**Driverless pallet stacker for public stores**

**Who needs it**
- A state purchasing agency equips hospital stores, postal depots and utility warehouses by tender: 200 trucks a year.
- Drivers are scarce on late shifts. The truck picks pallets off the floor, carries them and sets them down at height with nobody on board.

**Work**
- Payload 1,400 kg, centred 600 mm from the fork face, up to 40 mm off the centre line.
- Lift 1,600 mm, laden, within 16 s.
- Travel at 1.0 m/s laden and 1.3 m/s empty; short ramps of 5 %.
- 200,000 full-load lifts in its life.

**What it must fit**
- Pallets of 1,000 x 1,200 mm, entered at the short side, with nothing across the bottom. Two openings, each 180 mm wide and 100 mm high, 530 mm between centres.
- Doors 2,100 mm high, forks lowered.
- Overall width up to 1,050 mm; turning radius up to 1,300 mm.
- Own mass up to 850 kg with battery.
- Dry indoor concrete with hollows of 3 mm.
- The depots' 24 V, 100 A chargers: full in 2 hours, unattended or by an SB120 plug.

**Safety**
- ISO 3691-4.
- Stops for people in its path; can be stopped by hand from either side.
- Can be driven by hand off its route.

**Upkeep**
- Bids are scored on ten years of upkeep: tyres, bearings and seals must be catalogue items.
- Two people change the battery within 30 minutes.
- Can be unloaded by crane.

**Cost**
- Factory cost up to €18,000 a truck.
- One-off tooling up to €30,000 for the whole product.

# The design

**What 1,400 kg at 600 mm asks**

The payload weighs 13.7 kN. Each fork carries half, so its heel sees 6.9 kN x 0.6 m = 4.1 kN m, and 15 % more with the load 40 mm off centre. I budget 680 kg for the truck, but the pieces add up to nearer 750 kg, so I size the drive for 2,150 kg laden. A 5 % ramp and 2 % rolling resistance then ask for 1.5 kN at the floor.

**Where the legs can go**

A counterbalanced truck needs no legs. With its front axle right under the fork face, 1,400 kg x 0.6 m must be balanced by 850 kg sitting a full metre behind it. Mast and carriage stay near the fork face, so the rest would have to sit further back still, and the body would outgrow the turning circle. Legs outside the pallet fail on width: 1,000 mm plus two legs of 50 mm and 10 mm of air each side makes 1,120 mm.

So the legs run under the forks, which the open-bottom pallets allow. The load rollers stand 660 mm from the fork face, 60 mm beyond the load centre, and the load lies inside the wheelbase. Each roller carries about 7.0 kN, or 8.0 kN with the load off centre; it is rated for 900 kg, 8.8 kN. A leg is S355 plate, 50 mm thick and 106 mm wide at its neck: 7.0 kN x 714 mm over 44,200 mm³ gives 113 MPa, or 129 MPa off centre.

**One steered wheel**

Two driven wheels side by side would save the steering, but the truck would pivot on their axle. The fork tips, 1,150 + 235 = 1,385 mm ahead of it and 265 mm to the side, would sweep 1,410 mm. One driven wheel that steers 90 degrees each way lets the truck pivot between its load rollers. The bumper's corners then sweep 1,162 mm.

Traction is a 1.25 kW motor on a 25:1 gearbox: 4.8 N m x 25 x 0.92 = 110 N m rated, 280 peak. The ramp needs 1.5 kN x 0.115 m = 170 N m, so ramps must stay short. The 10 N m brake holds the laden truck there with 4.9 N m.

Turning the tyre on the spot scrubs with about 0.7 x 5.2 kN x 75/4 mm = 68 N m. The steering gives 18 N m x 5 x 0.95 = 85 N m. Its pinion runs in two bearings of its own, so the gearhead's shaft carries torque only. A four-point slewing ring carries the drive, in a plate that is bolted in; nothing is welded to that plate, so its milled seat stays true.

Two sprung castors steady the body. Each adds 100 N for every millimetre, so a 3 mm hollow takes 600 N off the drive wheel, which has about 4.3 kN when empty.

**A mast that passes the doors**

With a single stage, the carriage's upper rollers alone would need track up to 510 + 1,600 + 38 = 2,148 mm. Two stages stand 1,390 mm high when lowered. The inner mast rises 800 mm, and two leaf chains double that at the forks.

A single ram in the middle would stand in the steering gear: the gear reaches x = -107, and a 55 mm barrel at x = -100 starts at -127. Two rams at the sides clear it. They must push 2 x 13.7 kN plus about 3.4 kN for carriage and mast; two 40 mm rods at 14 MPa give 35.2 kN. Taken as one 40 mm rod over its whole 1,943 mm, each ram buckles at 69 kN and carries 15.4. At 8.7 l/min the rams rise 58 mm/s and the forks 115 mm/s.

The carriage's rollers sit 370 mm apart. The load's couple is 13.7 kN x 652 mm, or 12.1 kN a roller; I take 13.5 kN to cover the carriage. On a 30 mm line that presses the track with 665 MPa. S355 allows about 750, which a jolt would pass with the load off centre, so the mast's channels and rails are S690QL: with a tensile strength of 770 MPa against 470, it allows about 1,200. With the mast fully up, its own rollers sit 427 mm apart and take 10.5 kN each, or 12 kN with the carriage. The foot rollers bear on 28 mm of the outer channels, the top ones on only 25 mm of the mast rails: 645 and 685 MPa, and the latter is the tightest figure in the mast.

**The fork heel**

A fork may be only 70 mm high, and its leg fills the inside. The section is a 6 mm deck, two 10 mm cheeks and two bars of 8 x 56 mm that run on through the carriage plate: 37,400 mm³, so 110 MPa, or 127 off centre. The weld is worse off than the section. I estimate 230 to 250 MPa at its toe, and a plain fillet would crack from its root. Deck and cheeks are therefore bevelled and welded right through, and the toes are ground and crack-tested.

**Plate and sheet instead of moulds**

€30,000 of tooling over 200 trucks is €150 each, and moulds for covers of this size would spend it at once. So the orange covers are 2 mm steel, laser-cut and folded, which asks for flat faces and straight bends. The chassis is mostly laser-cut S235, coated after welding; legs, fork decks and cheeks are S355. The mast's channels are milled from 50 mm plate of S690QL, which needs no tooling, and its rails are cut from the same steel. The mast's pins and bushes and the steering pinions are turned from bar, the ring gear from a rolled ring. Drive, power pack, wheels, bearings, chains, seals and, but for one output board, the electronics are bought from catalogues, which also serves the upkeep score.

**Charging, leads and hoses**

Lead-acid cells need a night to charge. A 180 Ah lithium iron phosphate battery takes 100 A and weighs 58 kg. Side contacts charge it unattended; they stay dead until the charger closes a contactor. The hand plug fits only with its hatch off, and then the truck cannot drive.

The motor's leads arch from the steered drive to a fixed clamp, bent to 7.5 diameters. Hoses bend at 80 mm, and a burst valve sits at each ram. The carriage's cable runs over a pulley beside one sheave.

**Building and servicing it**

The chassis, inner mast and carriage are welded and coated first. The slewing ring is screwed to its plate on the bench, and the plate slides in from the nose. The carriage goes into the inner mast, and both are lowered into the outer mast. The nose cover comes off with three screws, two magnets and two grips, and its lamp is unplugged. The battery is then unplugged, freed of four screws and slid out.

**Check against the brief**

- Payload: met by calculation with the load at rest, and in the mast's tracks under a jolt too. Off centre, the nearer mast track sees about 705 MPa. A jolt of 1.25 times the load raises that to about 790 MPa, and in the same way the outer channels to about 760 and the mast rails to about 810. All are over the 750 that S355 allows, but well under the 1,200 of S690QL. That steel costs more, and its milling and welding have to be tried. The track's life is to be tested.
- Lift: met, 1,600 mm in 13.9 s.
- Speed: met, 1.2 m/s laden and 1.5 m/s empty. Ramps: met on peak torque, so short ones only. Forks first, the forks must be raised a little: 475 mm ahead of the rollers a 5 % ramp has risen 24 mm, and the lowered tips clear 20.
- 200,000 lifts: missed off centre, not shown with the load centred, and to be tested. I estimate 250,000 at the heel weld with the load centred if its toe sees 230 MPa, but only about 195,000 if it sees 250, and fewer off centre: 250,000 / 1.15³, or about 164,000, if every load sits 40 mm out. The heel's section must grow until the stress at the weld's toe falls by at least a fifth: 164,000 / 0.8³ is about 320,000, and still 250,000 if the toe sees 250 MPa instead of 230. Whether deck, cheeks or bars give that within the fork's 70 mm has to be worked out.
- Pallets: met, forks 150 mm wide and 90 mm high. Pallets with bottom boards are shut out.
- Door: met, 1,908 mm. Width: met, about 920 mm over the hand control's lead. Turning: met, 1,162 mm.
- Mass: met at 680 kg budgeted or 750 kg added up; to be weighed.
- Hollows: met by calculation.
- Charging: 180 Ah at 100 A is 1.8 hours; the last part of the charge is to be tested.
- ISO 3691-4: to be assessed, with a tilt test under a raised load.
- People in its path: nose first, a scanner slows the truck at 0.8 m/s²; from full speed it stops in about 2.2 m, of which 0.75 are half a second's delay; to be tested. Forks first: missed at travelling speed. There are only short-range photocells there, so the safety controller holds it to 0.2 m/s. From that it stops in 125 mm, of which 100 are half a second's delay; the photocells see 200 mm past a carried pallet, but only straight ahead of the forks. A second safety scanner must stop it on that side as well; where it can see out past a carried pallet has to be worked out.
- Stopping by hand and hand driving: met, with a stop button on each shoulder and a wired hand control.
- Catalogue tyres, bearings and seals: met. Battery change and crane eyes: to be tested.
- Tooling and factory cost: not costed. Folded covers, one drive and bought units serve them.

One more weak spot: the steel head shields the radio toward the nose, so its range there must be tried.

The model that follows has neither the stronger fork heels nor a scanner on the fork side. I will not release it until both are put right.

design.py (build123d, millimetres) builds the pieces and their assembly, and ends with product, the parts list, where each made piece names the folder of its shop programs. Its other words: bodies: what moves as one, the first standing still; joins: how the copies of a body hold; joints: a tree, each at 0 in the pose drawn; flexible: thin and springy; stops: copies that meet at the end of a range; couples: gears, screws, belts and cables; rolls: how it runs on the floor; springs: their two ends; cables: drawn only; order: each copy with the way it comes from, and how far; show: about six seconds of the product at work; along: threaded on before the wire is fixed; carries: the load of its use; yearly: how many are made in a year; spec: the ratings, loads, sizes and flows of such a product; drives: what moves each axis; tools: tool points with their payload; unit: two parts of one bought reducer or screw. Part 1 of 5:

FILE: design.py
"""Driverless pallet stacker, 1,400 kg, two-stage mast, 1,600 lift. x = 0 is the fork face, the nose is toward -x."""
import math
from functools import cache

from build123d import *


# Body
HALF, WALL, COVER_T = 400, 6, 2  # half the width; side walls; orange covers
INSIDE = HALF - WALL
EDGE_BREAK = 0.3  # on cut edges that a hand meets: brushed by hand where it is drawn, by chamfer mill on carriage plate, back rest and top bar
NOSE_X, NOSE_Y, CREASE_X, SEAM_X, WALL_END = -415, 325, -335, -245, -60
SILL, FLOOR, MAST_TOP, WALL_TOP = 22, 32, 1390, 1385
SKIRT_NOSE, SKIRT_CREASE, SKIRT_SEAM = 200, 230, 277
BAND_LOW, BAND_HIGH, SHUT = 1222, 1250, 1  # the light band; the gap round each cover
KNEE_X, KNEE_Z = -190, 1342  # where the side wall's slanted edge turns upright
EYE_X, EYE_TOP, EYE_BAR, EYE_R = -156, 1433, 16, 8  # lifting eyes
EYE_CROWN = [(EYE_X, EYE_TOP - 10), (EYE_X + 10, EYE_TOP), (WALL_END - 14, EYE_TOP), (WALL_END, EYE_TOP - 14)]
HATCH_X, HATCH_Z, HATCH_W, HATCH_H, HATCH_SCREW, HATCH_BACK_T = -200, 1034, 56, 100, 40, 5
HATCH_FULCRUM, SOCKET_WINDOW, SOCKET_SIZE, SOCKET_PITCH = 9, (30, 56), (62, 34, 56), 104  # for an SB120 plug of 47 x 21
HATCH_SWITCH_AT, HATCH_SWITCH_D, HATCH_SWITCH_TAIL = (HATCH_X + 17, HATCH_Z - HATCH_SCREW), 8, 26  # its face lies 1 behind the hatch
SLOT_X, SLOT_LONG, SLOT_HIGH, SLOT_ZS = -198, 104, 20, (270, 306, 342, 378)  # over the charging contacts
STEP_X, STEP_TOP = -270, 402
CHARGE_SCREWS = [(-212, 246), (-212, 402)]
SCAN_X, SCAN_HALF, SCAN_TOP, SCAN_PITCH = -434, 45, 126, 44
BUMPER_X, BUMPER_R, BUMPER_TURN, BUMPER_FLAT, BUMPER_CORNER = -490, 1680, 9.5, 10, 165
BUMPER_H, BUMPER_END, EDGE_T, RAIL_T, EDGE_FOOT = 40, -72, 14, 6, 4
HANDLE_X, HANDLE_Z, HANDLE_W, HANDLE_H = -285, 940, 32, 88
COVER_SCREW_X, COVER_SCREW_Z = -287, 1203
REST_Y, REST_T, MAGNET_Z, MAGNET_D, MAGNET_H = 250, 4, 300, 20, 6  # what holds the nose cover's foot
LAMP_NOTCH = [(268, BAND_LOW), (248, 1188), (130, 1172), (100, BAND_LOW)]
LAMP_Y, LAMP_Z, LAMP_PITCH, BAR_Z, BAR_PITCH = 185, 1200, 120, 1238, 600
LOW_LENS = [(140, SKIRT_NOSE + SHUT), (100, 250)]
FRAME_T, FRAME_LOW, FRAME_HIGH, FRAME_INSET, FRAME_LAP = 5, 1160, 1282, 6, 20  # the covers clear the frame by 4, on rubber pads
FRAME_X, PAD_D, PAD_Y, PAD_Z = NOSE_X + FRAME_INSET, 16, 250, 1270
BAND_LAP, TAPE_W, TAPE_T = 6, 8, 1  # the band lies 1 behind the covers' edges, so that the nose cover tips out past it

# Top cover: a sloping deck, with a shoulder falling away to each side
DECK_SLOPE, DECK_HALF, DECK_TOP, DECK_BACK, SHOULDER_Z, SHOULDER_DROP = 27, 300, 1456, -160, 1314, 91
DISPLAY_X, DISPLAY_Y, DISPLAY_LONG, DISPLAY_WIDE, TRAY_DEEP = -322, 178, 130, 176, 24
CONTROLS = [(x, y) for x in (-350, -285) for y in (-140, -210)]
STOP_AT, PLUG_AT, CONTROL_HOLE = (-340, 345), (-262, 365), 22.3  # IEC 60947-5-1 holes
LIP_SCREW_Y, LIP_SCREW_Z, NOTCH_X, NOTCH_HALF = 150, 1425, -240, 64

# Post and head
POST_FRONT, POST_LOW, POST_FOOT, POST_HALF, POST_T, POST_BACK_T = -230, 1230, 68, 52, 3, 10
POST_BOLTS = [(y, z) for y in (-46, 46) for z in (1255, 1330)]
HEAD_LOW, HEAD_TOP, HEAD_FRONT, HEAD_BACK, HEAD_CHIN, CHIN_ANGLE = 1685, 1908, -353, -143, -306, 23
HEAD_HALF_LOW, HEAD_HALF_TOP, HEAD_CHAMFER, HEAD_R, HEAD_T, HEAD_FLOOR_T = 80, 100, 29, 5, 2, 5
FLANGE_T, FLANGE_X, FLANGE_SIZE = 6, -202, (68, 152)
HEAD_SCREWS = [(x, y) for x in (-222, -182) for y in (-67, 67)]
LID_LOW, LID_HIGH, LID_SCREWS = 1692, 1866, [(-63, 1704), (63, 1704), (-76, 1854), (76, 1854)]
LIDAR_AT, LIDAR_TILT, LIDAR_SIZE, LIDAR_PITCH = (-368, 1724), 45, 58, 36
BRACKET_UP, BRACKET_SCREW, BRACKET_T = 62, 14, 3  # up the head's chin
WIFI_X, WIFI_Z, WIFI_PITCH, WIFI_SIZE, WIFI_BRACKET_T = -162, (LID_LOW + LID_HIGH) / 2, 80, (32, 100, 56), 4  # the radio stands in the middle of the window behind the plastic lid
WIFI_BACK, WIFI_TOP = WIFI_X - WIFI_SIZE[0] / 2, WIFI_Z + WIFI_SIZE[2] / 2
PENDANT_X, PENDANT_Y, PENDANT_Z, HOLDER_SCREW = -165, 440, 1205, 36
GRIP_LONG, BOOT_X, BOOT_LONG = 100, 12, 60  # the hand control's grip, and the boot on its lead

# Chassis, behind the covers
BULK_X, BULK_T, BULK_TOP = -162, 6, 1398  # the bulkhead's face toward the forks
BULK_BACK = BULK_X - BULK_T
WEB_Y, WEB_T, TUNNEL_X, TUNNEL_T = 165, 10, -76, 4
TUNNEL_SCREW_ZS, WAY_X, WAY_ZS, WAY_SIZE = (150, 450, 750), -285, (400, 735), (180, 70, 15)
LEAD_BAR_Z, LEAD_BAR, LEAD_X, CLAMP_SIZE, CLAMP_SCREW = 580, (8, 50), -95, (20, 112, 24), 47  # the fixed end of the leads that follow the steering
LEAD_BAR_BACK = TUNNEL_X - LEAD_BAR[0]
LEAD_BAR_SCREWS = [*((y, LEAD_BAR_Z) for y in (-70, 25, 58)), *((y, LEAD_BAR_Z + z) for y in (85, 115) for z in (-15, 15))]
CLAMPED = {"brake": (-30, 5), "U": (-14, 9), "V": (0, 9), "W": (14, 9), "speed": (27, 5), "safe speed": (36, 5)}  # each lead's y and diameter
GUARD_Z, GUARD_T, GUARD_R, SCAN_BACK_X, SCAN_BACK_T, TIE_RAIL = 265, 4, 136, -401, 5, (341, 930, 8, 30)
SHELF_Z, SHELF_T, SHELF_FRONT = 790, 8, -386
SHELF_TOP = SHELF_Z + SHELF_T
CASTOR_X, CASTOR_Y, CASTOR_Z, CASTOR_SHELF_T, CASTOR_R, CASTOR_TRAIL = -285, 275, 160, 12, 57.5, 35
CASTOR_PLATE, SHIM_T = (110, 135), 2
# Each castor's wheel hangs on a sprung arm: 850 N at ride height and 100 N/mm, from 5 below the floor to 8 above it. The drive wheel keeps 4.3 kN empty and 5.2 kN laden.
ARM_X, ARM_LEVER, ARM_RANGE, ARM_SEAT, ARM_SPRING = -35, 50, (-4, 6.5), -28, (7, 37, 60)  # the spring: wire, outside, fitted length of 66 free
CASTOR_BOLTS = [(x, y) for x in (-40, 40) for y in (-52.5, 52.5)]
BATTERY_X, BATTERY_SIZE = -280, (206, 620, 280)
BATTERY_BOLTS = [(x, y) for x in (-340, -240) for y in (-324, 324)]
PACK_X, PACK_Y, PACK_Z, PACK_PITCH, PAD_T = -285, -270, 470, 82, 6
OUTLET_X, OUTLET_Y, ELBOW_X, HOSE_D, HOSE_R = -338, -197, -197, 13, 80  # hoses EN 857 2SC DN6 bend to 75
COIL_X, COIL_YS, POLE_PITCH = -367, {"seat valve": -315, "lowering valve": -270, "pressure": -225}, 32
PUMP_SCREWS, TANK_SCREWS = [(-52, -56), (52, -56), (0, 74)], [(a, b) for a in (-1, 1) for b in (-30, 30)]
FAN_X, FAN_Z, FAN_PITCH = -275, 610, 71.5
PORT_Z, SWITCH_Y, SWITCH_ZS, SWITCH_D, SWITCH_TAIL = 200, 324, (215, 870), 18, 36
WIRE_X, WIRE_Y, WIRE_PITCH, WIRE_LUG_Z, WIRE_LUG_T, REEL_Z, REEL_SIZE, REEL_LEAD_Y = -40, 50, 96, 200, 8, 48, (40, 80), 118
BOX_Z, BOX_PITCH, BOX_SIZE, EAR_T = 280, 56, (44, 60, 30), 3.5
CLIP_D, CLIP_AXIS, CLIP_REACH, CLIP_AT, TEE_Z, TEE_T = 7, 5.8, 12, (-60, 235), 945, 8  # P-clips on the carriage's cable: one on the carriage, one on a tee

# Legs, forks and carriage
FORK_LONG, FORK_Y, FORK_W, FORK_TOP, FORK_H = 1150, 265, 150, 90, 70  # 680 over the forks, for pallets of 1000 x 1200
FORK_T, FORK_CHEEK_T, FORK_EDGE_R, ARCH_TOP = 6, 10, 4, 82
HEEL_ROOT = 2  # the root face that a bevel of 45 degrees leaves on a fork's deck and cheeks at the heel
FORK_REST_X, FORK_REST_SIZE = 580, (40, 60)  # just short of the roller's slot
HEEL_BAR_T, HEEL_BAR_H, HEEL_BAR_XS = 8, 56, (-40, 200, 300)  # with them W = 37,400 mm3 at the heel: 110 MPa under the rated load
TIP_FROM, TIP_R, TIP_TAPER, TIP_STRAIGHT, TIP_TURN = 982, 90, 7, 83, 45
TUBE_Y, TUBE_D, TUBE_WALL, TUBE_END = 208, 8, 1.5, 900
TUBE_Z = FORK_TOP - FORK_T - TUBE_D / 2
WINDOW_X, WINDOW_SIZE, PHOTOCELL_X, PHOTOCELL_Z = 665, (100, 76), 1090, 56
LEG_W, LEG_H, LEG_END, LEG_NECK, NECK_XS = 122, 50, 765, 106, (320, 440)  # narrower between the heel bars
LEG_ROOT, ROOT_FRONT, LEG_TIE_X, LEG_TIE_T = INSIDE - FORK_Y, -54, -70, 30  # the root reaches out under the outer channel, and in under the web
LOAD_X, LOAD_R, LOAD_W, AXLE_D, LOAD_SHIM = 660, 40, 100, 20, 1.4  # 7.0 kN a roller, laden; 8.3 with the load 50 off centre; it is rated for 8.8
LOAD_SLOT, LOAD_SEAT = (2 * LOAD_R + 24, LOAD_W + 3, 10.5), LOAD_W / 2 - 14
AXLE_PIN_Y = (LEG_W + LOAD_SLOT[1]) / 4
PLATE_T, PLATE_SEAM, PLATE_TOP, PLATE_HALF, WING_HALF, WING_Z = 25, 330, 505, 312, 375, 182
PLATE_LOW, DOUBLER_T, DOUBLER_IN, DOUBLER_TOP, REST_HOLE_Z = FORK_TOP - FORK_H, 20, 130, 240, 358
CHEEK_Y, CHEEK_T, CHEEK_LOW, CHEEK_LOBE = 266, 20, 120, 28
CARRIAGE_ROLLER_ZS = (140, 510)  # 13.5 kN a roller under the rated load, on a line of 30: 665 MPa in the track, 740 with a factor of 1.25
FLAP_Y, FLAP_LOW, FLAP_HIGH, FLAP_W, FLAP_T, FLAP_TILT = 218, 103, 230, 70, 3, 6
FLAP_PIVOT, FLAP_STOP, FLAP_PIN, FLAP_SPRING_Z, FLAP_SWITCH_Z = (-15, 216), (-17, 146), 6, 196, 168
FLAP_SCREW_Y, FLAP_SCREW_Z = 14, 246

# Mast
CHANNEL_W, CHANNEL_H, CHANNEL_T = 100, 50, 12
OUTER_X, INNER_X, INNER_Y, INNER_LOW, STROKE = -112, -105, 340, 80, 800  # the channels' middles; the inner web's outer face
TOP_BAR_T, WELD_LAND, FOOT_BAR, FOOT_BAR_HALF = 15, 8, (10, 40), INNER_Y - CHANNEL_H
INNER_TOP = MAST_TOP - TOP_BAR_T
ROLLER_D, ROLLER_GAP, SIDE_ROLLER_D, FOOT_ROLLER_Z, TOP_ROLLER_Z, NOTCH_Z, NOTCH_R = 75.2, 42, 16, 118, 1345, 1210, 10
SIDE_ROLLER_Z, BUSH_HEAD = ROLLER_GAP - SIDE_ROLLER_D / 2 - 0.2, 6
ROLLER_W, FOOT_COUNTERBORE = 32, 31.2
DOWEL_D, DOWEL_HOLE, DOWEL_R, DOWEL_PROUD = 6, 5.98, 21, 4  # a slot in each hub slides over a dowel, which keeps the side roller's axis level
FOOT_DOWEL_Z, TOP_DOWEL_Z, CHEEK_DOWEL_ZS = FOOT_ROLLER_Z - DOWEL_R, TOP_ROLLER_Z - DOWEL_R, (CARRIAGE_ROLLER_ZS[0] + DOWEL_R, CARRIAGE_ROLLER_ZS[1] - DOWEL_R)
MAST_RAIL_X, MAST_RAIL, MAST_RAIL_LOW = -140, (15, 35), 175  # a fillet of 5 on each side: 33 MPa under the top roller's 12 kN, and 685 MPa in its track
TOP_ROLLER_X = MAST_RAIL_X + (MAST_RAIL[0] + ROLLER_D) / 2 + 0.3
RAM_X, RAM_Y, RAM_D, RAM_LOW, RAM_TOP = -100, 212, 40, 295, 1215
BARREL_D, BARREL_WALL, BARREL_LOW, BARREL_TOP, NECK_TOP = 55, 5, 225, 1104, 1165
BLEED_Z, BLEED_ANGLE = 20, -90  # just under the gland's pilot and its seal
BRACKET_Z, BRACKET_WING, SPANNER_WINDOW, LUG_Z, LUG_T = 900, 62, (52, 64, 8), 290, 20
ANCHOR_LOW, ANCHOR_PIN, SPLIT_PIN_Z = -32, 67, -26
SPLIT_D, SPLIT_L, SPLIT_C, SPLIT_B, SPLIT_A, SPLIT_PIN, SPLIT_OPEN = 2.8, 20, 5.6, 6.4, 3.2, 12, 60  # ISO 1234 3.2 x 20, opened behind the anchor's stem
SHEAVE_Z, CHAIN_R, YOKE_W, YOKE_GAP, SHEAVE_GRIP, YOKE_FOOT, YOKE_R = 1312, 48, 50, 42.2, 66, 30, 10.5
CHAIN_PITCH, CHAIN_LINKS, END_LINKS, LINK_H, LINK_T = 15.875, 91, (19, 7), 15, 2.45  # ISO 4347 LH1044
CHAIN_SET = 2 * (SHEAVE_Z - ANCHOR_PIN) - BRACKET_Z - LUG_Z + math.pi * CHAIN_R - CHAIN_LINKS * CHAIN_PITCH  # how far the carriage's anchors are let out
YOKE_HOLES = [(x, y) for x in (-14, 14) for y in (-27, 27)]
YOKE_SCREWS = [(RAM_X + x, s * RAM_Y + y) for s in (-1, 1) for x, y in YOKE_HOLES]
PULLEY_Y, PULLEY_R, KEEPER_R, KEEPER_T = -137, 47, 52, 15

# Drive and steering
DRIVE_X, WHEEL_R, WHEEL_W, WHEEL_PCD, GEAR_RATIO = -235, 115, 75, 80, 25
GEAR_Z, RING_Z, RING_H, DRIVE_PLATE_Z, DRIVE_PLATE_T, MOTOR_Z, MOTOR_TOP = 272, 292, 28, 317, 20, 366, 596
DRIVE_PLATE_TOP, DRIVE_BORE = DRIVE_PLATE_Z + DRIVE_PLATE_T, 190
DRIVE_PLATE_FRONT, DRIVE_PLATE_BACK, DRIVE_PLATE_HALF = NOSE_X + 10, TUNNEL_X - 8, WEB_Y - 2
LEDGE_W, LEDGE_T, PLATE_BOLT_XS, PLATE_BOLT_Y = 25, 15, (-390, -245, -100), 151
PLATE_BOLTS = [(x, s * PLATE_BOLT_Y) for s in (-1, 1) for x in PLATE_BOLT_XS]
RING_OD, RING_ID, OUTER_PCD, INNER_PCD, MOTOR_PCD, BRAKE_PCD, BRAKE_H = 240, 115, 217, 139, 165, 112, 48
MODULE, RING_TEETH, PINION_TEETH, BACKLASH, GEAR_FACE = 2.5, 100, 20, 0.1, 18
PINION_REACH, STEER_ANGLE, STEER_PILOT, STEER_PCD, SET_SCREW_Z = MODULE * (RING_TEETH + PINION_TEETH) / 2, 135, 60, 90, 47
PINION_Z, HOUSING_T, GEARHEAD_PILOT, PILOT_H = GEAR_Z + 2, 12, 50, 5
GEARHEAD_Z, GEARHEAD_SHAFT, ENCODER_SHAFT = DRIVE_PLATE_TOP + HOUSING_T, (14, 30), (10, 20)  # the makers' standard shafts
PINION_BEARING, PINION_BEARING_ZS, PINION_CLIP_Z = (25, 47, 12), (22, 51), 63.2  # two 6005, from the pinion's foot: 3.0 kN on the lower one at peak torque, of 6.5 static
HOUSING_SHOULDER = (PINION_Z + PINION_BEARING_ZS[0] + PINION_BEARING[2] - DRIVE_PLATE_TOP, PINION_Z + PINION_BEARING_ZS[1] - DRIVE_PLATE_TOP)
KEY_W, KEYWAY_TO = 5, 9.3  # DIN 6885 5 x 5
LAYSHAFT_Y, TERMINAL_Z = 70, 585
STEER_RANGE, STEER_STOP, STOP_PIN_Z, STOP_PIN_D, SWITCH_REACH = 90, 95, 354, 12, 106
STOP_BLOCK_R, STOP_BLOCK_SIZE, STOP_SCREW_RS = 98, (42, 16, 25), (108, 130)

# Electrics. Each unit: its middle y and z on the panel, its width, height and depth, and its columns and rows of sockets.
PANEL_T, PANEL_TOP = 6, 1378
PANEL_X = BULK_BACK - PANEL_T
UPPER_UNITS = {"Navigation computer": (-272, 1275, 170, 110, 60, 5, 2), "Network switch": (-125, 1275, 50, 100, 70, 2, 3), "Converter": (-272, 1170, 150, 60, 40, 6, 1),
               "Sounder": (-115, 1170, 60, 60, 40, 1, 1), "Safety controller": (145, 1300, 100, 144, 80, 4, 6), "Fuse holder": (20, 1150, 150, 60, 40, 6, 2),
               "Charge contactor": (160, 1160, 60, 60, 50, 2, 2), "Contactor": (275, 1175, 70, 90, 70, 3, 3), "Pre-charge module": (353, 1180, 40, 66, 30, 1, 3)}
LOWER_UNITS = {"Traction inverter": (290, 700, 150, 120, 60, 4, 3), "Pump controller": (290, 580, 150, 80, 50, 5, 2), "Steering drive": (290, 485, 150, 60, 40, 4, 2)}
UPPER_PANEL_SCREWS = [(y, z) for y in (-335, 335) for z in (1128, 1348)]
PANEL_PEGS = [(-220, 1305), (220, 1305), (-244, 1145), (-184, 1145)]  # screws in the bulkhead, on whose tips the upper panel is hung
SPARE_SCREWS, SPARE_WAY, SPARE_WAY_D = [(205, 1262), (230, 1262), (-212, 1096)], (-80, 1058), 20  # screws and a blind grommet shut the bulkhead's holes for options
LOWER_PANEL_SCREWS = [(y, z) for y in (245, 335) for z in (435, 775)]
BATTERY_PLUG_AT, BATTERY_PLUG, BATTERY_DATA_AT, GRIP_Y, GRIP_Z = (-345, -110), (56, 60, 26), (-330, -250), 200, 1010
BOARD_AT, BOARD_SIZE, BOARD_T, BOARD_STAND = (285, 1280), (140, 100), 1.6, 10
BOARD_HOLES = [(x, y) for x in (-65, 0, 65) for y in (-45, 45)]
BOARD_OUTPUTS = ("fan", "far lamp", "light bar", "low lamp", "near lamp", "brake", "contactor", "seat valve")
BOARD_PLUGS = {"supply": (-50, 36), "inputs": (0, 34), "monitor": (42, 22), **{name: (15 * k - 52.5, -30) for k, name in enumerate(BOARD_OUTPUTS)}}
EDGE_LEAD_Y, EDGE_LEAD_Z, SCAN_LEAD_Y, SCAN_LEAD_Z, SCAN_WAY_Z, SCAN_WAY = 34, 50, 12, 50, 72, (88, 62, 6)
NOSE_LEADS = [(-SCAN_LEAD_Y, SCAN_LEAD_Z), (SCAN_LEAD_Y, SCAN_LEAD_Z), (EDGE_LEAD_Y, EDGE_LEAD_Z)]

# Turned pieces: (radius, height) round the half section; a third figure is a chamfer.
MAST_HUB = [(12.5, 0, 0.5), (32, 0, 0.5), (32, 4.5), (25, 4.5), (25, 37.5, 1), (0, 37.5), (0, 25.4), (6, 25.4), (6, 6), (12.5, 6)]
FOOT_BUSH, TOP_BUSH, CHEEK_BUSH = ([(13.44, -grip - BUSH_HEAD), (15.5, -grip - BUSH_HEAD), (15.5, -grip), (12.48, -grip), (12.48, 5.5, 0.5), (6.75, 5.5), (6.75, 0.69 - grip)]
                                   for grip in (CHANNEL_T - BUSH_HEAD, CHANNEL_T, CHEEK_T))  # countersunk for ISO 10642 M12
RAM_ROD = [(0, RAM_LOW), (RAM_D / 2, RAM_LOW, 1), (RAM_D / 2, RAM_TOP + 2), (RAM_D / 2 - 1, RAM_TOP + 5), (0, RAM_TOP + 5)]
RAM_BASE = [(0, -12), (9.9, -12, 1), (9.9, 0), (27.5, 0, 1), (27.5, 153, 1), (22.4, 153), (22.4, 163, 1), (0, 163)]
NECK_CORE, SEAL_LEAD = 53.84, 3  # the O-ring of 52.8 is led in at 17 degrees, from the core of the M56 x 2 thread to the bore of 52, ISO 3601-2
RAM_NECK = [(27.6, 0, 0.5), (33, 0, 1), (33, 71, 1), (28, 71, 1), (28, 46), (28.5, 46), (28.5, 41), (NECK_CORE / 2, 41), (26, 41 - SEAL_LEAD), (26, 26), (22.5, 26), (22.5, 10), (27.6, 10)]
GLAND = [(20.05, -42, 1), (25.95, -42, 1), (25.95, -38), (24.4, -38), (24.4, -35.3), (25.95, -35.3), (25.95, -22), (28, -22, 1.2), (28, -5), (26.5, -5), (26.5, 0), (33, 0, 0.5), (33, 25, 1),
         (22.5, 25), (22.5, 23.2), (24, 23.2), (24, 19), (20.05, 19), (20.05, 12), (25, 12), (25, 4), (20.05, 4)]  # an open housing for a wiper 40 x 48, and 50 x 8 for the U-cup
STOP_COLLAR = [(6.75, -20), (22, -20, 1), (22, 28), (20.05, 28, 0.5), (20.05, 0), (6.75, 0)]
SHEAVE = [(30.994, -19, 0.5), (50, -19, 1), (50, -13), (40.5, -13), (40.5, 13), (50, 13), (50, 19, 1), (30.994, 19, 0.5), (30.994, 2), (28, 2), (28, -2), (30.994, -2)]  # seats 62 M7
PULLEY = [(12.6, -42, 0.5), (20, -42), (20, -12), (50, -12, 1), (50, -6), (43, -6), (43, 6), (50, 6), (50, 12, 1), (12.6, 12, 0.5)]
LOAD_AXLE = [(0, -LEG_W / 2), (9.99, -LEG_W / 2, 1), (9.99, LEG_W / 2, 1), (0, LEG_W / 2)]
LOAD_SPACER = [(10.25, -LOAD_SEAT), (14, -LOAD_SEAT, 0.5), (14, LOAD_SEAT, 0.5), (10.25, LOAD_SEAT)]
RING_GEAR = [(40, 0, 1), (127.5, 0), (127.5, GEAR_FACE), (83, GEAR_FACE), (83, 20), (57.47, 20), (57.47, 26, 1), (40, 26, 1)]
PINION = [(9.5, 0, 0.5), (27.5, 0), (27.5, GEAR_FACE + 2), (15, GEAR_FACE + 2), (15, PINION_BEARING_ZS[0]), (12.505, PINION_BEARING_ZS[0]), (12.505, PINION_CLIP_Z), (11.95, PINION_CLIP_Z),
          (11.95, PINION_CLIP_Z + 1.3), (12.505, PINION_CLIP_Z + 1.3), (12.505, 68, 1), (7.01, 68, 0.5), (7.01, 36), (9.5, 36)]  # journal 25 k6, bore 14 F7
ENCODER_PINION = [(9.5, 0, 0.5), *PINION[1:3], (18, GEAR_FACE + 2), (18, 57, 1), (5, 57, 0.5), (5, 35), (9.5, 35)]
PINION_HOUSING = [(23.494, -42, 0.5), (28, -42, 0.5), (28, -DRIVE_PLATE_T), (29.98, -DRIVE_PLATE_T, 0.5), (29.98, 0), (52, 0, 0.5), (52, HOUSING_T, 0.5), (GEARHEAD_PILOT / 2, HOUSING_T, 0.5), (GEARHEAD_PILOT / 2, 6), (23.494, 6),
                  (23.494, HOUSING_SHOULDER[1]), (21, HOUSING_SHOULDER[1]), (21, HOUSING_SHOULDER[0]), (23.494, HOUSING_SHOULDER[0])]  # seats 47 M7
ADAPTER = [(47.5, -6, 1), (57.47, -6, 1), (57.47, 0), (83, 0), (83, 3), (90, 3), (90, 46, 0.5), (47.5, 46, 1)]
MAST_STOP = [(0, -12), (9.9, -12, 1), (9.9, 0), (20, 0), (20, 8, 1), (0, 8)]
FLAP_PIN_PROFILE = [(0, -1.5), (5, -1.5, 0.4), (5, 0), (3, 0), (3, 70.3), (2.5, 70.3), (2.5, 71.05), (3, 71.05), (3, 73, 0.4), (0, 73)]
SPRING_D, SPRING_WIRE, SPRING_FITTED = 12, 1.2, 22.4
PULLEY_GRIP, PIN_PLAY = SHEAVE_GRIP + 54.5, 0.3

X, Y, Z = Vector(1, 0, 0), Vector(0, 1, 0), Vector(0, 0, 1)
CUT, SIDES = Mode.SUBTRACT, (-1, 1)
PITCH = {3: 0.5, 4: 0.7, 5: 0.8, 6: 1, 8: 1.25, 10: 1.5, 12: 1.75, 16: 2}
CLEAR = {3: 3.4, 4: 4.5, 5: 5.5, 6: 6.6, 8: 9, 10: 11, 12: 13.5, 16: 17.5}


def sin(angle):
    return math.sin(math.radians(angle))


def cos(angle):
    return math.cos(math.radians(angle))


def tan(angle):
    return math.tan(math.radians(angle))


def level(z):
    """A sketch plane for (x, y); it extrudes upward."""
    return Plane.XY.offset(z)


def flank(y):
    """A sketch plane for (x, z); it extrudes toward -y."""
    return Plane.XZ.offset(-y)


def across(x):
    """A sketch plane for (y, z); it extrudes toward +x."""
    return Plane.YZ.offset(x)


def aim(at, way, x_dir=None):
    """A place whose z points that way."""
    return Location(Plane(origin=Vector(at), z_dir=Vector(way), x_dir=x_dir))


def around(pcd, count, start=0.0, centre=(0, 0)):
    return [(centre[0] + pcd / 2 * cos(start + 360 * k / count), centre[1] + pcd / 2 * sin(start + 360 * k / count)) for k in range(count)]


def both_ways(half):
    """An outline that is symmetric in its second coordinate, from its half."""
    return [*half, *((a, -b, *r) for a, b, *r in reversed(half) if b)]


def both_sides(half):
    """An outline that is symmetric in its first coordinate, from its half."""
    return [*half, *((-a, b, *r) for a, b, *r in reversed(half) if a)]


def outline(points, mode=Mode.ADD):
    """A polygon in the open sketch; a third figure rounds that corner."""
    face = Face(Wire.make_polygon([p[:2] for p in points]))
    for p in points:
        if len(p) > 2:
            face = face.fillet_2d(p[2], [face.vertices().sort_by_distance(p[:2])[0]])
    add(face, mode=mode)


def window(a, b, wide, high, r, mode=CUT):
    with Locations((a, b)):
        RectangleRounded(wide, high, r, mode=mode)


def block(x0, x1, y0, y1, z0, z1, mode=Mode.ADD):
    add(Solid.make_box(abs(x1 - x0), abs(y1 - y0), abs(z1 - z0), Plane((min(x0, x1), min(y0, y1), min(z0, z1)))), mode=mode)


def rod(d, at, way, long):
    return Solid.make_cylinder(d / 2, long, Plane(origin=Vector(at), z_dir=Vector(way)))


def boss(d, at, way, long, mode=Mode.ADD):
    add(rod(d, at, way, long), mode=mode)


def holes(d, mouths, way, deep):
    add([rod(d, at, way, deep) for at in mouths], mode=CUT)


def blind(d, mouths, way, deep, core=None):
    """Blind tapped or reamed holes, with the drill's run-out and point below."""
    core = core or d - PITCH[d]
    end = deep + (3 * PITCH[d] if core < d - 0.35 else 1.5)
    tool = lathe([(0, 0), (d / 2, 0), (d / 2, deep), (core / 2, deep), (core / 2, end), (0, end + 0.3 * core)])
    add([aim(at, way) * tool for at in mouths], mode=CUT)


def sunk(size, mouths, way, deep):
    """Countersunk holes for ISO 10642 heads."""
    r, top = CLEAR[size] / 2, 1.12 * size
    tool = lathe([(0, 0), (top, 0), (r, top - r), (r, deep), (0, deep)])
    add([aim(at, way) * tool for at in mouths], mode=CUT)


def chamfered(profile):
    points = []
    for k, p in enumerate(profile):
        if len(p) == 2:
            points.append(p)
            continue
        for q in (profile[k - 1], profile[(k + 1) % len(profile)]):
            share = p[2] / math.dist(p[:2], q[:2])
            points.append((p[0] + (q[0] - p[0]) * share, p[1] + (q[1] - p[1]) * share))
    return points


def lathe(profile):
    """The half section (radius, height), revolved about z."""
    return Solid.revolve(Face(Wire.make_polygon([(r, 0, z) for r, z in chamfered(profile)])), 360, Axis.Z)


def ring(inner, outer, low, high, edge=0.0):
    return lathe([(inner / 2, low), *((outer / 2, z, edge) if edge else (outer / 2, z) for z in (low, high)), (inner / 2, high)])


def folded(faces, t, r, beside=()):
    """Sheet t thick, folded with inner radius r. faces: the corners of each flat face on the outer skin; each is folded from the first one that it shares an edge with.
    Other shared edges, and those shared with the faces beside, are left as outside corner seams."""
    loops = [[Vector(p) for p in face] for face in (*faces, *beside)]
    middle = sum((p for loop in loops for p in loop), Vector()) / sum(map(len, loops))
    normals = []
    for loop in loops:
        n = sum((a.cross(b) for a, b in zip(loop, loop[1:] + loop[:1])), Vector()).normalized()
        if n.dot(loop[0] - middle) < 0:
            loop.reverse()
            n = -n
        normals.append(n)
    edges = [list(zip(loop, loop[1:] + loop[:1])) for loop in loops]
    shared = lambda a, b, c, d: min((a - d).length, (b - c).length) < 1e-3 and (b - a).get_angle(c - d) < 0.01
    meets = [[next((j for j, other in enumerate(edges) if j != i and any(shared(a, b, c, d) for c, d in other)), None) for a, b in mine] for i, mine in enumerate(edges)]
    parent = [min((j for j in mine if j is not None and j < i), default=None) for i, mine in enumerate(meets[:len(faces)])]
    solids, ends = [], {}
    for i, n in enumerate(normals[:len(faces)]):
        lines = []
        for (a, b), j in zip(edges[i], meets[i]):
            half = 0 if j is None else math.tan(math.radians(n.get_angle(normals[j])) / 2)
            bent = j is not None and j < len(faces) and (parent[i] == j or parent[j] == i)
            back = (r + t) * half if bent else t * half + 0.3 * (j is not None and j < len(faces))
            way = (b - a).normalized()
            lines.append((a, way, n.cross(way) * back, j if bent else None))
        corners = []
        for (_, u, shift_u, _), (p, v, shift_v, _) in zip(lines[-1:] + lines, lines):
            corners.append(p + shift_u + u * ((shift_v - shift_u).cross(v).dot(n) / u.cross(v).dot(n)))
        solids.append(Solid.extrude(Face(Wire.make_polygon(corners)), -n * t))
        ends.update({(i, line[3]): (corners[k], corners[(k + 1) % len(corners)]) for k, line in enumerate(lines) if line[3] is not None})
    for j, i in enumerate(parent):
        if i is not None:
            (a, b), (c, d), n = ends[i, j], ends[j, i], normals[i]
            way = (b - a).normalized()
            a, b = a + way * max(0, (d - a).dot(way)), b + way * min(0, (c - b).dot(way))
            solids.append(Solid.revolve(Face(Wire.make_polygon([a, b, b - n * t, a - n * t])), n.get_angle(normals[j]), Axis(a - n * (r + t), way)))
    return solids[0].fuse(*solids[1:], tol=1e-5).clean()


def break_edges(part, on, where=lambda edge: edge.length > 5):
    """Chamfers the cut edges round one skin of the open sheet, the one through that point; round holes and the short edges in the bends' reliefs are left."""
    owners = {}
    for face in part.faces():
        for edge in face.edges():
            owners.setdefault(edge, []).append(face)
    skin = [min(part.faces(), key=lambda face: face.distance_to(on))]
    for face in skin:
        for edge in face.edges():
            skin += [other for other in owners[edge] if other not in skin and other.normal_at(edge @ 0.5).get_angle(face.normal_at(edge @ 0.5)) < 0.1]
    chamfer([edge for edge in part.edges() if sum(face in skin for face in owners[edge]) == 1 and not edge.is_closed and where(edge)], EDGE_BREAK)


def walk(start, heading, moves, inset=0.0):
    """Edges along straights (long,) and right turns (radius, angle), moved to the right by inset."""
    at, edges = Vector(*start) + Vector(sin(heading), -cos(heading)) * inset, []
    for move in moves:
        if len(move) == 1:
            edges.append(Edge.make_line(at, at + Vector(cos(heading), sin(heading)) * move[0]))
        else:
            r = move[0] - inset
            centre = at + Vector(sin(heading), -cos(heading)) * r
            edges.append(Edge.make_three_point_arc(*(centre + Vector(-sin(heading - move[1] * k), cos(heading - move[1] * k)) * r for k in (0, 0.5, 1))))
            heading -= move[1]
        at = edges[-1] @ 1
    return edges


def closed(*runs):
    """The face within one run of edges, or between two that run side by side."""
    first, last = runs[0], runs[-1]
    ends = [(first[0] @ 0, last[0] @ 0), (first[-1] @ 1, last[-1] @ 1)] if len(runs) > 1 else [(first[0] @ 0, first[-1] @ 1)]
    return Face(Wire([*(e for run in runs for e in run), *(Edge.make_line(a, b) for a, b in ends)]))


def gear_face(teeth, start=0.0):
    """Involute teeth at 20 degrees, the first centred at the angle start."""
    pitch = MODULE * teeth / 2
    base, tip, root = pitch * cos(20), pitch + MODULE, pitch - 1.25 * MODULE
    involute = lambda r: math.degrees(math.sqrt(max(r / base, 1) ** 2 - 1) - math.acos(min(base / r, 1)))
    half = lambda r: 90 / teeth - math.degrees(BACKLASH / 2 / pitch) + involute(pitch) - involute(r)
    spot = lambda r, a: Vector(r * cos(a), r * sin(a))
    low, edges = max(base, root), []
    for k in range(teeth):
        a = start + 360 * k / teeth
        for side in SIDES:
            edges.append(Edge.make_three_point_arc(*(spot(r, a + side * half(r)) for r in (low, (low + tip) / 2, tip))))
            if low > root:
                edges.append(Edge.make_line(spot(root, a + side * half(low)), spot(low, a + side * half(low))))
        edges.append(Edge.make_line(spot(tip, a - half(tip)), spot(tip, a + half(tip))))
        edges.append(Edge.make_line(spot(root, a + half(low)), spot(root, a + 360 / teeth - half(low))))
    return Face(Wire(edges))


def deck_z(x, y=0.0):
    """The height of the deck's slope, or of a shoulder."""
    return SHOULDER_Z + SHOULDER_DROP * min(1, (HALF - abs(y)) / (HALF - DECK_HALF)) + (x - CREASE_X) * sin(DECK_SLOPE) / cos(DECK_SLOPE)


def on_deck(x, y):
    fall = math.copysign(SHOULDER_DROP / (HALF - DECK_HALF), y) * (abs(y) > DECK_HALF)
    return aim((x, y, deck_z(x, y)), (-sin(DECK_SLOPE) / cos(DECK_SLOPE), fall, 1), (cos(DECK_SLOPE), 0, sin(DECK_SLOPE)))


def head_half(z):
    return HEAD_HALF_LOW + (HEAD_HALF_TOP - HEAD_HALF_LOW) * (z - HEAD_LOW) / (HEAD_TOP - HEAD_LOW)


def unit_screws(y, z, wide, high, *_):
    return [(y + side * (wide / 2 + 6), z + side * (high / 2 - 8)) for side in SIDES]


DRIVE, LEG_TOP = Pos(DRIVE_X, 0, 0), SILL + LEG_H
STEER_MOTOR, STEER_ENCODER = (DRIVE * Rot(0, 0, side * STEER_ANGLE) * Pos(PINION_REACH, 0, 0) for side in (1, -1))
STEER_SWITCHES = [DRIVE * Rot(0, 0, side * (STEER_RANGE - 3)) * Pos(SWITCH_REACH, 0, DRIVE_PLATE_TOP) for side in SIDES]
STOP_BLOCKS = [DRIVE * Rot(0, 0, side * STEER_STOP) * Pos(0, side * (STOP_PIN_D + STOP_BLOCK_SIZE[1]) / 2, DRIVE_PLATE_TOP) for side in SIDES]
CHIN_WAY = Vector(-sin(CHIN_ANGLE), 0, cos(CHIN_ANGLE))
CHIN = aim(Vector(HEAD_CHIN, 0, HEAD_LOW) + CHIN_WAY * BRACKET_UP, (-CHIN_WAY.Z, 0, CHIN_WAY.X), CHIN_WAY)
LIDAR = aim((LIDAR_AT[0], 0, LIDAR_AT[1]), (-cos(LIDAR_TILT), 0, -sin(LIDAR_TILT)), (-sin(LIDAR_TILT), 0, cos(LIDAR_TILT)))
BLEED = Rot(0, 0, BLEED_ANGLE) * aim((RAM_NECK[1][0], 0, BLEED_Z), X)
MAGNET_X = NOSE_X + COVER_T + MAGNET_H
FLAP = Pos(FLAP_PIVOT[0], 0, FLAP_PIVOT[1]) * Rot(0, -FLAP_TILT, 0)
DISPLAY = on_deck(DISPLAY_X, DISPLAY_Y)
HATCH_SWITCH = aim((HATCH_SWITCH_AT[0], HATCH_BACK_T - INSIDE, HATCH_SWITCH_AT[1]), Y, Z)


# Chassis
def bumper_line(inset, end=BUMPER_END):
    """The bumper's plan, from one side round the nose to the other."""
    corner_x = BUMPER_X + BUMPER_R * (1 - cos(BUMPER_TURN)) + BUMPER_FLAT * sin(BUMPER_TURN) + BUMPER_CORNER * cos(BUMPER_TURN)
    half = (BUMPER_R - BUMPER_CORNER) * sin(BUMPER_TURN) + BUMPER_FLAT * cos(BUMPER_TURN) + BUMPER_CORNER
    side = [(end - corner_x,), (BUMPER_CORNER, 90 - BUMPER_TURN), (BUMPER_FLAT,)]
    return walk((end, -half), 180, [*side, (BUMPER_R, 2 * BUMPER_TURN), *reversed(side)], inset)


@cache
def make_base_plate():
    with BuildPart() as plate:
        with BuildSketch(level(SILL)):
            add(closed(bumper_line(EDGE_T + RAIL_T)))
            outline(both_ways([(0, INSIDE), (BULK_BACK, INSIDE), (BULK_BACK, 378), (-325, 378, 20), (-385, 320, 20)]), CUT)  # room for the wheels
        extrude(amount=FLOOR - SILL)
        break_edges(plate, (SCAN_X, 0, SILL))
        holes(CLEAR[5], [(SCAN_X, side * SCAN_PITCH / 2, FLOOR) for side in SIDES], -Z, FLOOR - SILL)
    return plate.part


@cache
def make_bumper_rail():
    with BuildPart() as rail:
        with BuildSketch(level(SILL)):
            add(closed(bumper_line(EDGE_T), bumper_line(EDGE_T + RAIL_T)))
        extrude(amount=BUMPER_H)
        holes(12, [(BUMPER_X, EDGE_LEAD_Y, EDGE_LEAD_Z)], X, 2 * EDGE_T)  # for the safety edge's lead and its M8 plug
        holes(6, [(BUMPER_X, 0, SILL + BUMPER_H / 2)], X, 2 * EDGE_T)
    return rail.part


def side_wall(side):
    y, nose_y = side * HALF, side * NOSE_Y
    step = [(STEP_X, SKIRT_SEAM - 13), (STEP_X, STEP_TOP), (SEAM_X, STEP_TOP)] if side > 0 else [(SEAM_X, SKIRT_SEAM)]
    wall = [(WALL_END, FLOOR), (CREASE_X, FLOOR), (CREASE_X, SKIRT_CREASE), *step, (SEAM_X, BAND_HIGH), (KNEE_X, KNEE_Z), (KNEE_X, WALL_TOP), (EYE_X, WALL_TOP), *EYE_CROWN]
    corner = [(CREASE_X, y, FLOOR), (CREASE_X, y, SKIRT_CREASE), (NOSE_X, nose_y, SKIRT_NOSE), (NOSE_X, nose_y, FLOOR)]
    nose = [(NOSE_Y, FLOOR), (NOSE_Y, SKIRT_NOSE), (0, SKIRT_NOSE), (0, SCAN_TOP), (SCAN_HALF, SCAN_TOP), (SCAN_HALF, FLOOR)]
    with BuildPart() as part:
        add(folded([[(x, y, z) for x, z in wall], corner, [(NOSE_X, side * v, z) for v, z in nose]], WALL, 8))
        with BuildSketch(flank(y)):
            window((EYE_X + WALL_END) / 2, (MAST_TOP + 2 + EYE_TOP - EYE_BAR) / 2, WALL_END - EYE_X - 2 * EYE_BAR, EYE_TOP - EYE_BAR - MAST_TOP - 2, EYE_R, Mode.ADD)
            with Locations((TOP_ROLLER_X, TOP_ROLLER_Z)):
                Circle(16.5)  # round the top roller's bush
            if side > 0:
                for z in SLOT_ZS:
                    window(SLOT_X, z, SLOT_LONG, SLOT_HIGH, 3, Mode.ADD)
            else:
                window(HATCH_X, HATCH_Z, HATCH_W + 3, HATCH_H + 3, 9.5, Mode.ADD)
        extrude(amount=WALL, both=True, mode=CUT)
        if side > 0:
            holes(5, [(PENDANT_X + k * HOLDER_SCREW, y, PENDANT_Z - 45) for k in SIDES], -Y, WALL)
            holes(5, [(x, y, z) for x, z in CHARGE_SCREWS], -Y, WALL)
    return part.part


def broken_wall(side):
    with BuildPart() as wall:
        add(side_wall(side))
        for y in (HALF, INSIDE):
            break_edges(wall, (KNEE_X, side * y, BAND_LOW))
    return wall.part


@cache
def make_hatch_wall():
    return broken_wall(-1)


@cache
def make_contact_wall():
    return broken_wall(1)


@cache
def make_eye_doubler():
    left, right, top = EYE_X + EYE_BAR, WALL_END - EYE_BAR, EYE_TOP - EYE_BAR
    with BuildPart() as doubler:  # inside the wall's eye, butt-welded on to the outer channel's web: 135 MPa under a sling at 45 degrees, hoisted with 1.25
        with BuildSketch(flank(CHANNEL_T / 2)):
            outline([(EYE_X, MAST_TOP), *EYE_CROWN, (WALL_END, MAST_TOP), (right, MAST_TOP), (right, top, EYE_R), (left, top, EYE_R), (left, MAST_TOP)])
        extrude(amount=CHANNEL_T)
    return doubler.part


@cache
def make_visor():
    with BuildPart() as visor:
        with BuildSketch(level(SCAN_TOP + 2)):
            outline(both_ways([(NOSE_X, SCAN_HALF), (NOSE_X - 36, SCAN_HALF, 34)]))
        extrude(amount=4)
    return visor.part

@cache
def make_bulkhead():
    ear = [(LIP_SCREW_Y + 15, BULK_TOP), (LIP_SCREW_Y + 15, LIP_SCREW_Z + 15, 5), (LIP_SCREW_Y - 15, LIP_SCREW_Z + 15, 5), (LIP_SCREW_Y - 15, BULK_TOP)]
    spots = lambda points: [(BULK_X, y, z) for y, z in points]
    with BuildPart() as plate:
        with BuildSketch(across(BULK_BACK)):
            outline(both_sides([(WEB_Y + WEB_T, SHELF_TOP), (WEB_Y + WEB_T, SILL), (INSIDE, SILL), (INSIDE, BULK_TOP), *ear]))
            with Locations(*[(side * RAM_Y, PORT_Z) for side in SIDES]):
                Circle(14, mode=CUT)
            with Locations(SPARE_WAY):
                Circle(SPARE_WAY_D / 2, mode=CUT)
            for side in SIDES:
                window(side * RAM_Y, BRACKET_Z + LUG_T / 2, *SPANNER_WINDOW)  # room for a spanner on the chain anchor's nuts
        extrude(amount=BULK_T)
        break_edges(plate, (BULK_X, 0, POST_LOW))
        holes(CLEAR[8], spots(POST_BOLTS), -X, BULK_T)
        holes(6, spots(UPPER_PANEL_SCREWS + LOWER_PANEL_SCREWS + PANEL_PEGS), -X, BULK_T)
        holes(5, spots([*((side * LIP_SCREW_Y, LIP_SCREW_Z) for side in SIDES), *SPARE_SCREWS]), -X, BULK_T)
        holes(SWITCH_D, spots((SWITCH_Y, z) for z in SWITCH_ZS), -X, BULK_T)  # M18 x 1 for the mast switches
    return plate.part


@cache
def make_web():
    with BuildPart() as web:
        with BuildSketch(flank(WEB_T / 2)):
            outline([(NOSE_X + WALL, FLOOR), (BULK_X, FLOOR), (BULK_X, LEG_TOP), (TUNNEL_X, LEG_TOP), (TUNNEL_X, SHELF_Z), (NOSE_X + WALL, SHELF_Z)])
            for z in WAY_ZS:
                window(WAY_X, z, *WAY_SIZE)
            with Locations((NOSE_X + WALL, MAGNET_Z)):
                Rectangle(2 * (MAGNET_X - NOSE_X - WALL), MAGNET_D + 4, mode=CUT)
            with Locations((FAN_X, FAN_Z)):
                Circle(36, mode=CUT)
        extrude(amount=WEB_T)
        holes(CLEAR[10], [(PACK_X + side * PACK_PITCH / 2, WEB_T / 2, PACK_Z) for side in SIDES], -Y, WEB_T)
        holes(4, [(FAN_X + side * FAN_PITCH / 2, WEB_T / 2, FAN_Z + side * FAN_PITCH / 2) for side in SIDES], -Y, WEB_T)
        blind(5, [(TUNNEL_X, 0, z) for z in TUNNEL_SCREW_ZS], -X, 11)
        blind(4, [(MAGNET_X, 0, MAGNET_Z)], X, 9)
    return web.part


@cache
def make_tunnel_cover():
    with BuildPart() as cover:
        with BuildSketch(across(TUNNEL_X)):
            window(0, (LEG_TOP + SHUT + SHELF_TOP) / 2, 2 * (WEB_Y + WEB_T + 4), SHELF_TOP - LEG_TOP - SHUT, 3, Mode.ADD)
        extrude(amount=TUNNEL_T)
        break_edges(cover, (TUNNEL_X + TUNNEL_T, 0, LEAD_BAR_Z))
        holes(CLEAR[5], [(TUNNEL_X, side * (WEB_Y + WEB_T / 2), z) for side in SIDES for z in TUNNEL_SCREW_ZS], X, TUNNEL_T)
        holes(CLEAR[4], [(TUNNEL_X, y, z) for y, z in LEAD_BAR_SCREWS], X, TUNNEL_T)
    return cover.part


@cache
def make_lead_bar():
    thick, high = LEAD_BAR
    with BuildPart() as bar:  # between the webs, behind the tunnel cover
        with BuildSketch(across(LEAD_BAR_BACK)):
            with Locations((0, LEAD_BAR_Z)):
                Rectangle(2 * WEB_Y, high)
        extrude(amount=thick)
        holes(4, [(TUNNEL_X, y, z) for y, z in LEAD_BAR_SCREWS], -X, thick)
        holes(5, [(TUNNEL_X, side * CLAMP_SCREW, LEAD_BAR_Z) for side in SIDES], -X, thick)
    return bar.part


@cache
def make_drive_plate():
    with BuildPart() as plate:  # bolted in, and nothing is welded to it, so that the slewing ring's seat stays as it was milled
        with BuildSketch(level(DRIVE_PLATE_Z)):
            outline(both_ways([(DRIVE_PLATE_BACK, DRIVE_PLATE_HALF, 5), (DRIVE_PLATE_FRONT, DRIVE_PLATE_HALF, 5), (DRIVE_PLATE_FRONT, 45), (NOSE_X + 35, 45, 8)]))
            with Locations((DRIVE_X, 0)):
                Circle(DRIVE_BORE / 2, mode=CUT)
        extrude(amount=DRIVE_PLATE_T)
        holes(RING_OD + 0.05, [(DRIVE_X, 0, DRIVE_PLATE_Z)], Z, RING_Z + RING_H - DRIVE_PLATE_Z)
        sunk(8, [(*p, DRIVE_PLATE_TOP) for p in around(OUTER_PCD, 8, 22.5, (DRIVE_X, 0))], -Z, DRIVE_PLATE_T)
        for place in (STEER_MOTOR, STEER_ENCODER):
            holes(STEER_PILOT, [(place * Pos(0, 0, DRIVE_PLATE_TOP)).position], -Z, DRIVE_PLATE_T)
            holes(6, [(place * Pos(*p, DRIVE_PLATE_TOP)).position for p in around(STEER_PCD, 4)[1::2]], -Z, DRIVE_PLATE_T)
        holes(4, [(place * Pos(24, 0, 0)).position for place in STEER_SWITCHES], -Z, DRIVE_PLATE_T)
        holes(8, [(place * Pos(r, 0, 0)).position for place in STOP_BLOCKS for r in STOP_SCREW_RS], -Z, DRIVE_PLATE_T)
        holes(CLEAR[10], [(*p, DRIVE_PLATE_TOP) for p in PLATE_BOLTS], -Z, DRIVE_PLATE_T)
    return plate.part


@cache
def make_drive_ledge():
    with BuildPart() as ledge:  # the pair is welded to the webs from below while bolted to a flat jig plate
        with BuildSketch(across(DRIVE_PLATE_FRONT)):
            Rectangle(LEDGE_W, LEDGE_T)
        extrude(amount=DRIVE_PLATE_BACK - DRIVE_PLATE_FRONT)
        holes(10, [(x, PLATE_BOLT_Y - WEB_Y + LEDGE_W / 2, LEDGE_T / 2) for x in PLATE_BOLT_XS], -Z, LEDGE_T)
    return ledge.part


@cache
def make_gear_guard():
    with BuildPart() as guard:  # keeps fingers from the steering gears, and their grease from the floor
        with BuildSketch(level(GUARD_Z)):
            outline(both_ways([(TUNNEL_X - 2, WEB_Y), (NOSE_X + 10, WEB_Y)]))
            with Locations((DRIVE_X, 0)):
                Circle(GUARD_R, mode=CUT)
            for y, _ in NOSE_LEADS:
                window(NOSE_X + 10, y, 40, 8, 3)
            window(TUNNEL_X - 2, REEL_LEAD_Y, 16, 10, 3)  # each slot is open at the edge, so that a lead is laid in with its plug on
        extrude(amount=GUARD_T)
    return guard.part


@cache
def make_scanner_back():
    with BuildPart() as back:  # keeps fingers from the drive wheel
        with BuildSketch(across(SCAN_BACK_X)):
            outline(both_sides([(SCAN_HALF + 15, FLOOR), (SCAN_HALF + 15, SCAN_TOP + 14, 5)]))
            window(0, SCAN_WAY_Z, *SCAN_WAY)  # the scanner's pigtails pass with their plugs on, also while it is lifted over the bumper rail
        extrude(amount=SCAN_BACK_T)
    return back.part


@cache
def make_tie_rail():
    y, z, thick, high = TIE_RAIL
    with BuildPart() as rail:  # the leads beside the battery are tied to it
        with BuildSketch(flank(y + thick / 2)):
            outline([(BULK_BACK, z - high / 2), (BULK_BACK, z + high / 2), (CREASE_X - 10, z + high / 2, 8), (CREASE_X - 10, z - high / 2, 8)])
        extrude(amount=thick)
    return rail.part


@cache
def make_stop_block():
    long, wide, high = STOP_BLOCK_SIZE
    with BuildPart() as stop:
        with BuildSketch(across(STOP_BLOCK_R)):
            Rectangle(wide, high, align=(Align.CENTER, Align.MIN))
        extrude(amount=long)
        holes(CLEAR[8], [(r, 0, high) for r in STOP_SCREW_RS], -Z, high)
    return stop.part


@cache
def make_castor_shelf():
    with BuildPart() as shelf:
        with BuildSketch(level(-CASTOR_SHELF_T / 2)):
            outline([(BULK_BACK, WEB_Y + WEB_T), (BULK_BACK, INSIDE), (CREASE_X + 12, INSIDE), (NOSE_X + WALL, NOSE_Y - 12), (NOSE_X + WALL, WEB_Y + WEB_T)])
        extrude(amount=CASTOR_SHELF_T)
        holes(10, [(CASTOR_X + x, CASTOR_Y + y, CASTOR_SHELF_T / 2) for x, y in CASTOR_BOLTS], -Z, CASTOR_SHELF_T)
    return shelf.part


@cache
def make_castor_shim():
    with BuildPart() as shim:  # taken out when the drive tyre has worn by as much
        with BuildSketch(level(CASTOR_Z)):
            RectangleRounded(*CASTOR_PLATE, 10)
        extrude(amount=SHIM_T)
        holes(CLEAR[10], [(*p, CASTOR_Z) for p in CASTOR_BOLTS], Z, SHIM_T)
    return shim.part


@cache
def make_battery_shelf():
    with BuildPart() as shelf:  # its tongue is the tunnel's roof
        with BuildSketch(level(SHELF_Z)):
            outline(both_ways([(TUNNEL_X, WEB_Y + WEB_T), (BULK_BACK, WEB_Y + WEB_T), (BULK_BACK, INSIDE), (SEAM_X - 5, INSIDE), (SEAM_X - 5, 345), (SHELF_FRONT + 30, 345), (SHELF_FRONT, 315)]))
            with Locations((BULK_X + TEE_T + CLIP_AXIS, PULLEY_Y)):
                Circle(9, mode=CUT)  # for the carriage's cable
        extrude(amount=SHELF_T)
        holes(8, [(*p, SHELF_TOP) for p in BATTERY_BOLTS], -Z, SHELF_T)
    return shelf.part


def leg_plate(slot):
    neck, half = LEG_NECK / 2, LEG_W / 2
    with BuildPart() as plate:
        with BuildSketch(level(SILL)):
            outline(both_ways([(BULK_X, LEG_ROOT), (ROOT_FRONT, LEG_ROOT), (ROOT_FRONT, neck, 12), (NECK_XS[0], neck), (NECK_XS[1], half), (LEG_END - 45, half), (LEG_END, 28, 10)]))
            window(LOAD_X, 0, *slot)
        extrude(amount=LEG_H)
        holes(20, [(RAM_X, side * (FORK_Y - RAM_Y), LEG_TOP) for side in SIDES], -Z, LEG_H)  # for the ram's foot and the mast's stop
    return plate.part


@cache
def make_leg():
    with BuildPart() as leg:  # its 5.4 kN m go up into the outer channel, which stands on its root with a fillet of 8 all round, and into side wall and web
        add(leg_plate(LOAD_SLOT))
        for z in (SILL, LEG_TOP):
            break_edges(leg, (0, 0, z))
        holes(AXLE_D, [(LOAD_X, LEG_W / 2, LOAD_R)], -Y, LEG_W)
        holes(5, [(LOAD_X, AXLE_PIN_Y, LEG_TOP)], -Z, LEG_H)
    return leg.part


@cache
def make_mast_stop():
    with BuildPart() as stop:
        add(lathe(MAST_STOP))
    return stop.part


@cache
def make_leg_tie():
    with BuildPart() as tie:  # joins the two legs' roots, and carries the height encoder
        with BuildSketch(flank(0)):
            with Locations((LEG_TIE_X - LEG_TIE_T / 2, SILL + LEG_H / 2)):
                Rectangle(LEG_TIE_T, LEG_H)
        extrude(amount=FORK_Y - LEG_ROOT, both=True)
        holes(16, [(LEG_TIE_X, REEL_LEAD_Y, REEL_Z)], -X, LEG_TIE_T)
        blind(5, [(LEG_TIE_X, WIRE_Y + side * WIRE_PITCH / 2, REEL_Z) for side in SIDES], -X, 11)
    return tie.part


def channel(x, y, side, low, high):
    """A mast channel in the open part: its web's outer face at y, its flanges toward the middle."""
    with BuildSketch(level(low)) as section:
        outline([(x + u, side * (y - v)) for u, v in both_sides([(CHANNEL_W / 2, 0), (CHANNEL_W / 2, CHANNEL_H), (CHANNEL_W / 2 - CHANNEL_T, CHANNEL_H), (CHANNEL_W / 2 - CHANNEL_T, CHANNEL_T)])])
    extrude(section.sketch, amount=high - low)


def outer_channel(side):
    with BuildPart() as part:
        channel(OUTER_X, INSIDE, side, LEG_TOP, MAST_TOP)
        with BuildSketch(across(OUTER_X + CHANNEL_W / 2)):
            window(side * (INSIDE - CHANNEL_T - 30), NOTCH_Z + 100, 60, 200, NOTCH_R, Mode.ADD)  # the top roller's notch
        extrude(amount=-CHANNEL_T, mode=CUT)
        holes(25, [(TOP_ROLLER_X, side * INSIDE, TOP_ROLLER_Z)], -side * Y, CHANNEL_T)
        holes(DOWEL_HOLE, [(TOP_ROLLER_X, side * INSIDE, TOP_DOWEL_Z)], -side * Y, CHANNEL_T)
    return part.part


@cache
def make_near_outer_channel():
    return outer_channel(-1)


@cache
def make_far_outer_channel():
    return outer_channel(1)


@cache
def make_ram_bracket():
    with BuildPart() as bracket:  # steadies the barrel, and holds the chain's fixed end; it is welded along its wings, clear of the nuts
        with BuildSketch(level(BRACKET_Z)):
            outline(both_ways([(BULK_X, BRACKET_WING), (BULK_X + 10, BRACKET_WING), (BULK_X + 20, 40), (RAM_X + 22, 40, 4)]))
            with Locations((RAM_X, 0)):
                Circle(BARREL_D / 2 + 2, mode=CUT)
        extrude(amount=LUG_T)
        holes(CLEAR[12], [(RAM_X - CHAIN_R, 0, BRACKET_Z)], Z, LUG_T)
    return bracket.part


@cache
def make_cable_tee():
    y = PULLEY_Y + CLIP_REACH
    with BuildPart() as tee:  # the fixed end of the carriage's cable is clipped to it
        with BuildSketch(across(BULK_X)):
            outline([(y + u, TEE_Z + v, *r) for u, v, *r in both_sides([(12, -75, 3), (12, -10, 4), (40, -10, 3), (40, 10, 3)])])
        extrude(amount=TEE_T)
        holes(5, [(BULK_X, y, TEE_Z)], X, TEE_T)
    return tee.part


@cache
def make_cover_frame():
    with BuildPart() as frame:  # its ends lap inside the side walls
        add(folded(hoop(FRAME_INSET, FRAME_LOW, FRAME_HIGH, SEAM_X + FRAME_LAP), FRAME_T, FRAME_T))
        with BuildSketch(across(FRAME_X)):
            window(0, BAR_Z, BAR_PITCH - 40, 16, 3, Mode.ADD)
            for side in SIDES:
                window(side * LAMP_Y, LAMP_Z, LAMP_PITCH - 24, 24, 3, Mode.ADD)
        extrude(amount=FRAME_T, mode=CUT)
        holes(4, [(FRAME_X, side * BAR_PITCH / 2, BAR_Z) for side in SIDES] + [(FRAME_X, side * LAMP_Y + k * LAMP_PITCH / 2, LAMP_Z) for side in SIDES for k in SIDES], X, FRAME_T)
        holes(5, [(FRAME_X, 0, COVER_SCREW_Z)], X, FRAME_T)
        for side in SIDES:
            holes(5, [(COVER_SCREW_X, side * (HALF - FRAME_INSET), COVER_SCREW_Z)], -side * Y, FRAME_T)
    return frame.part


@cache
def make_hatch():
    with BuildPart() as hatch:
        with BuildSketch(flank(-INSIDE)):
            window(HATCH_X, HATCH_Z, HATCH_W, HATCH_H, 8, Mode.ADD)
        extrude(amount=WALL)
        sunk(4, [(HATCH_X, -HALF, HATCH_Z + side * HATCH_SCREW) for side in SIDES], Y, WALL)
    return hatch.part
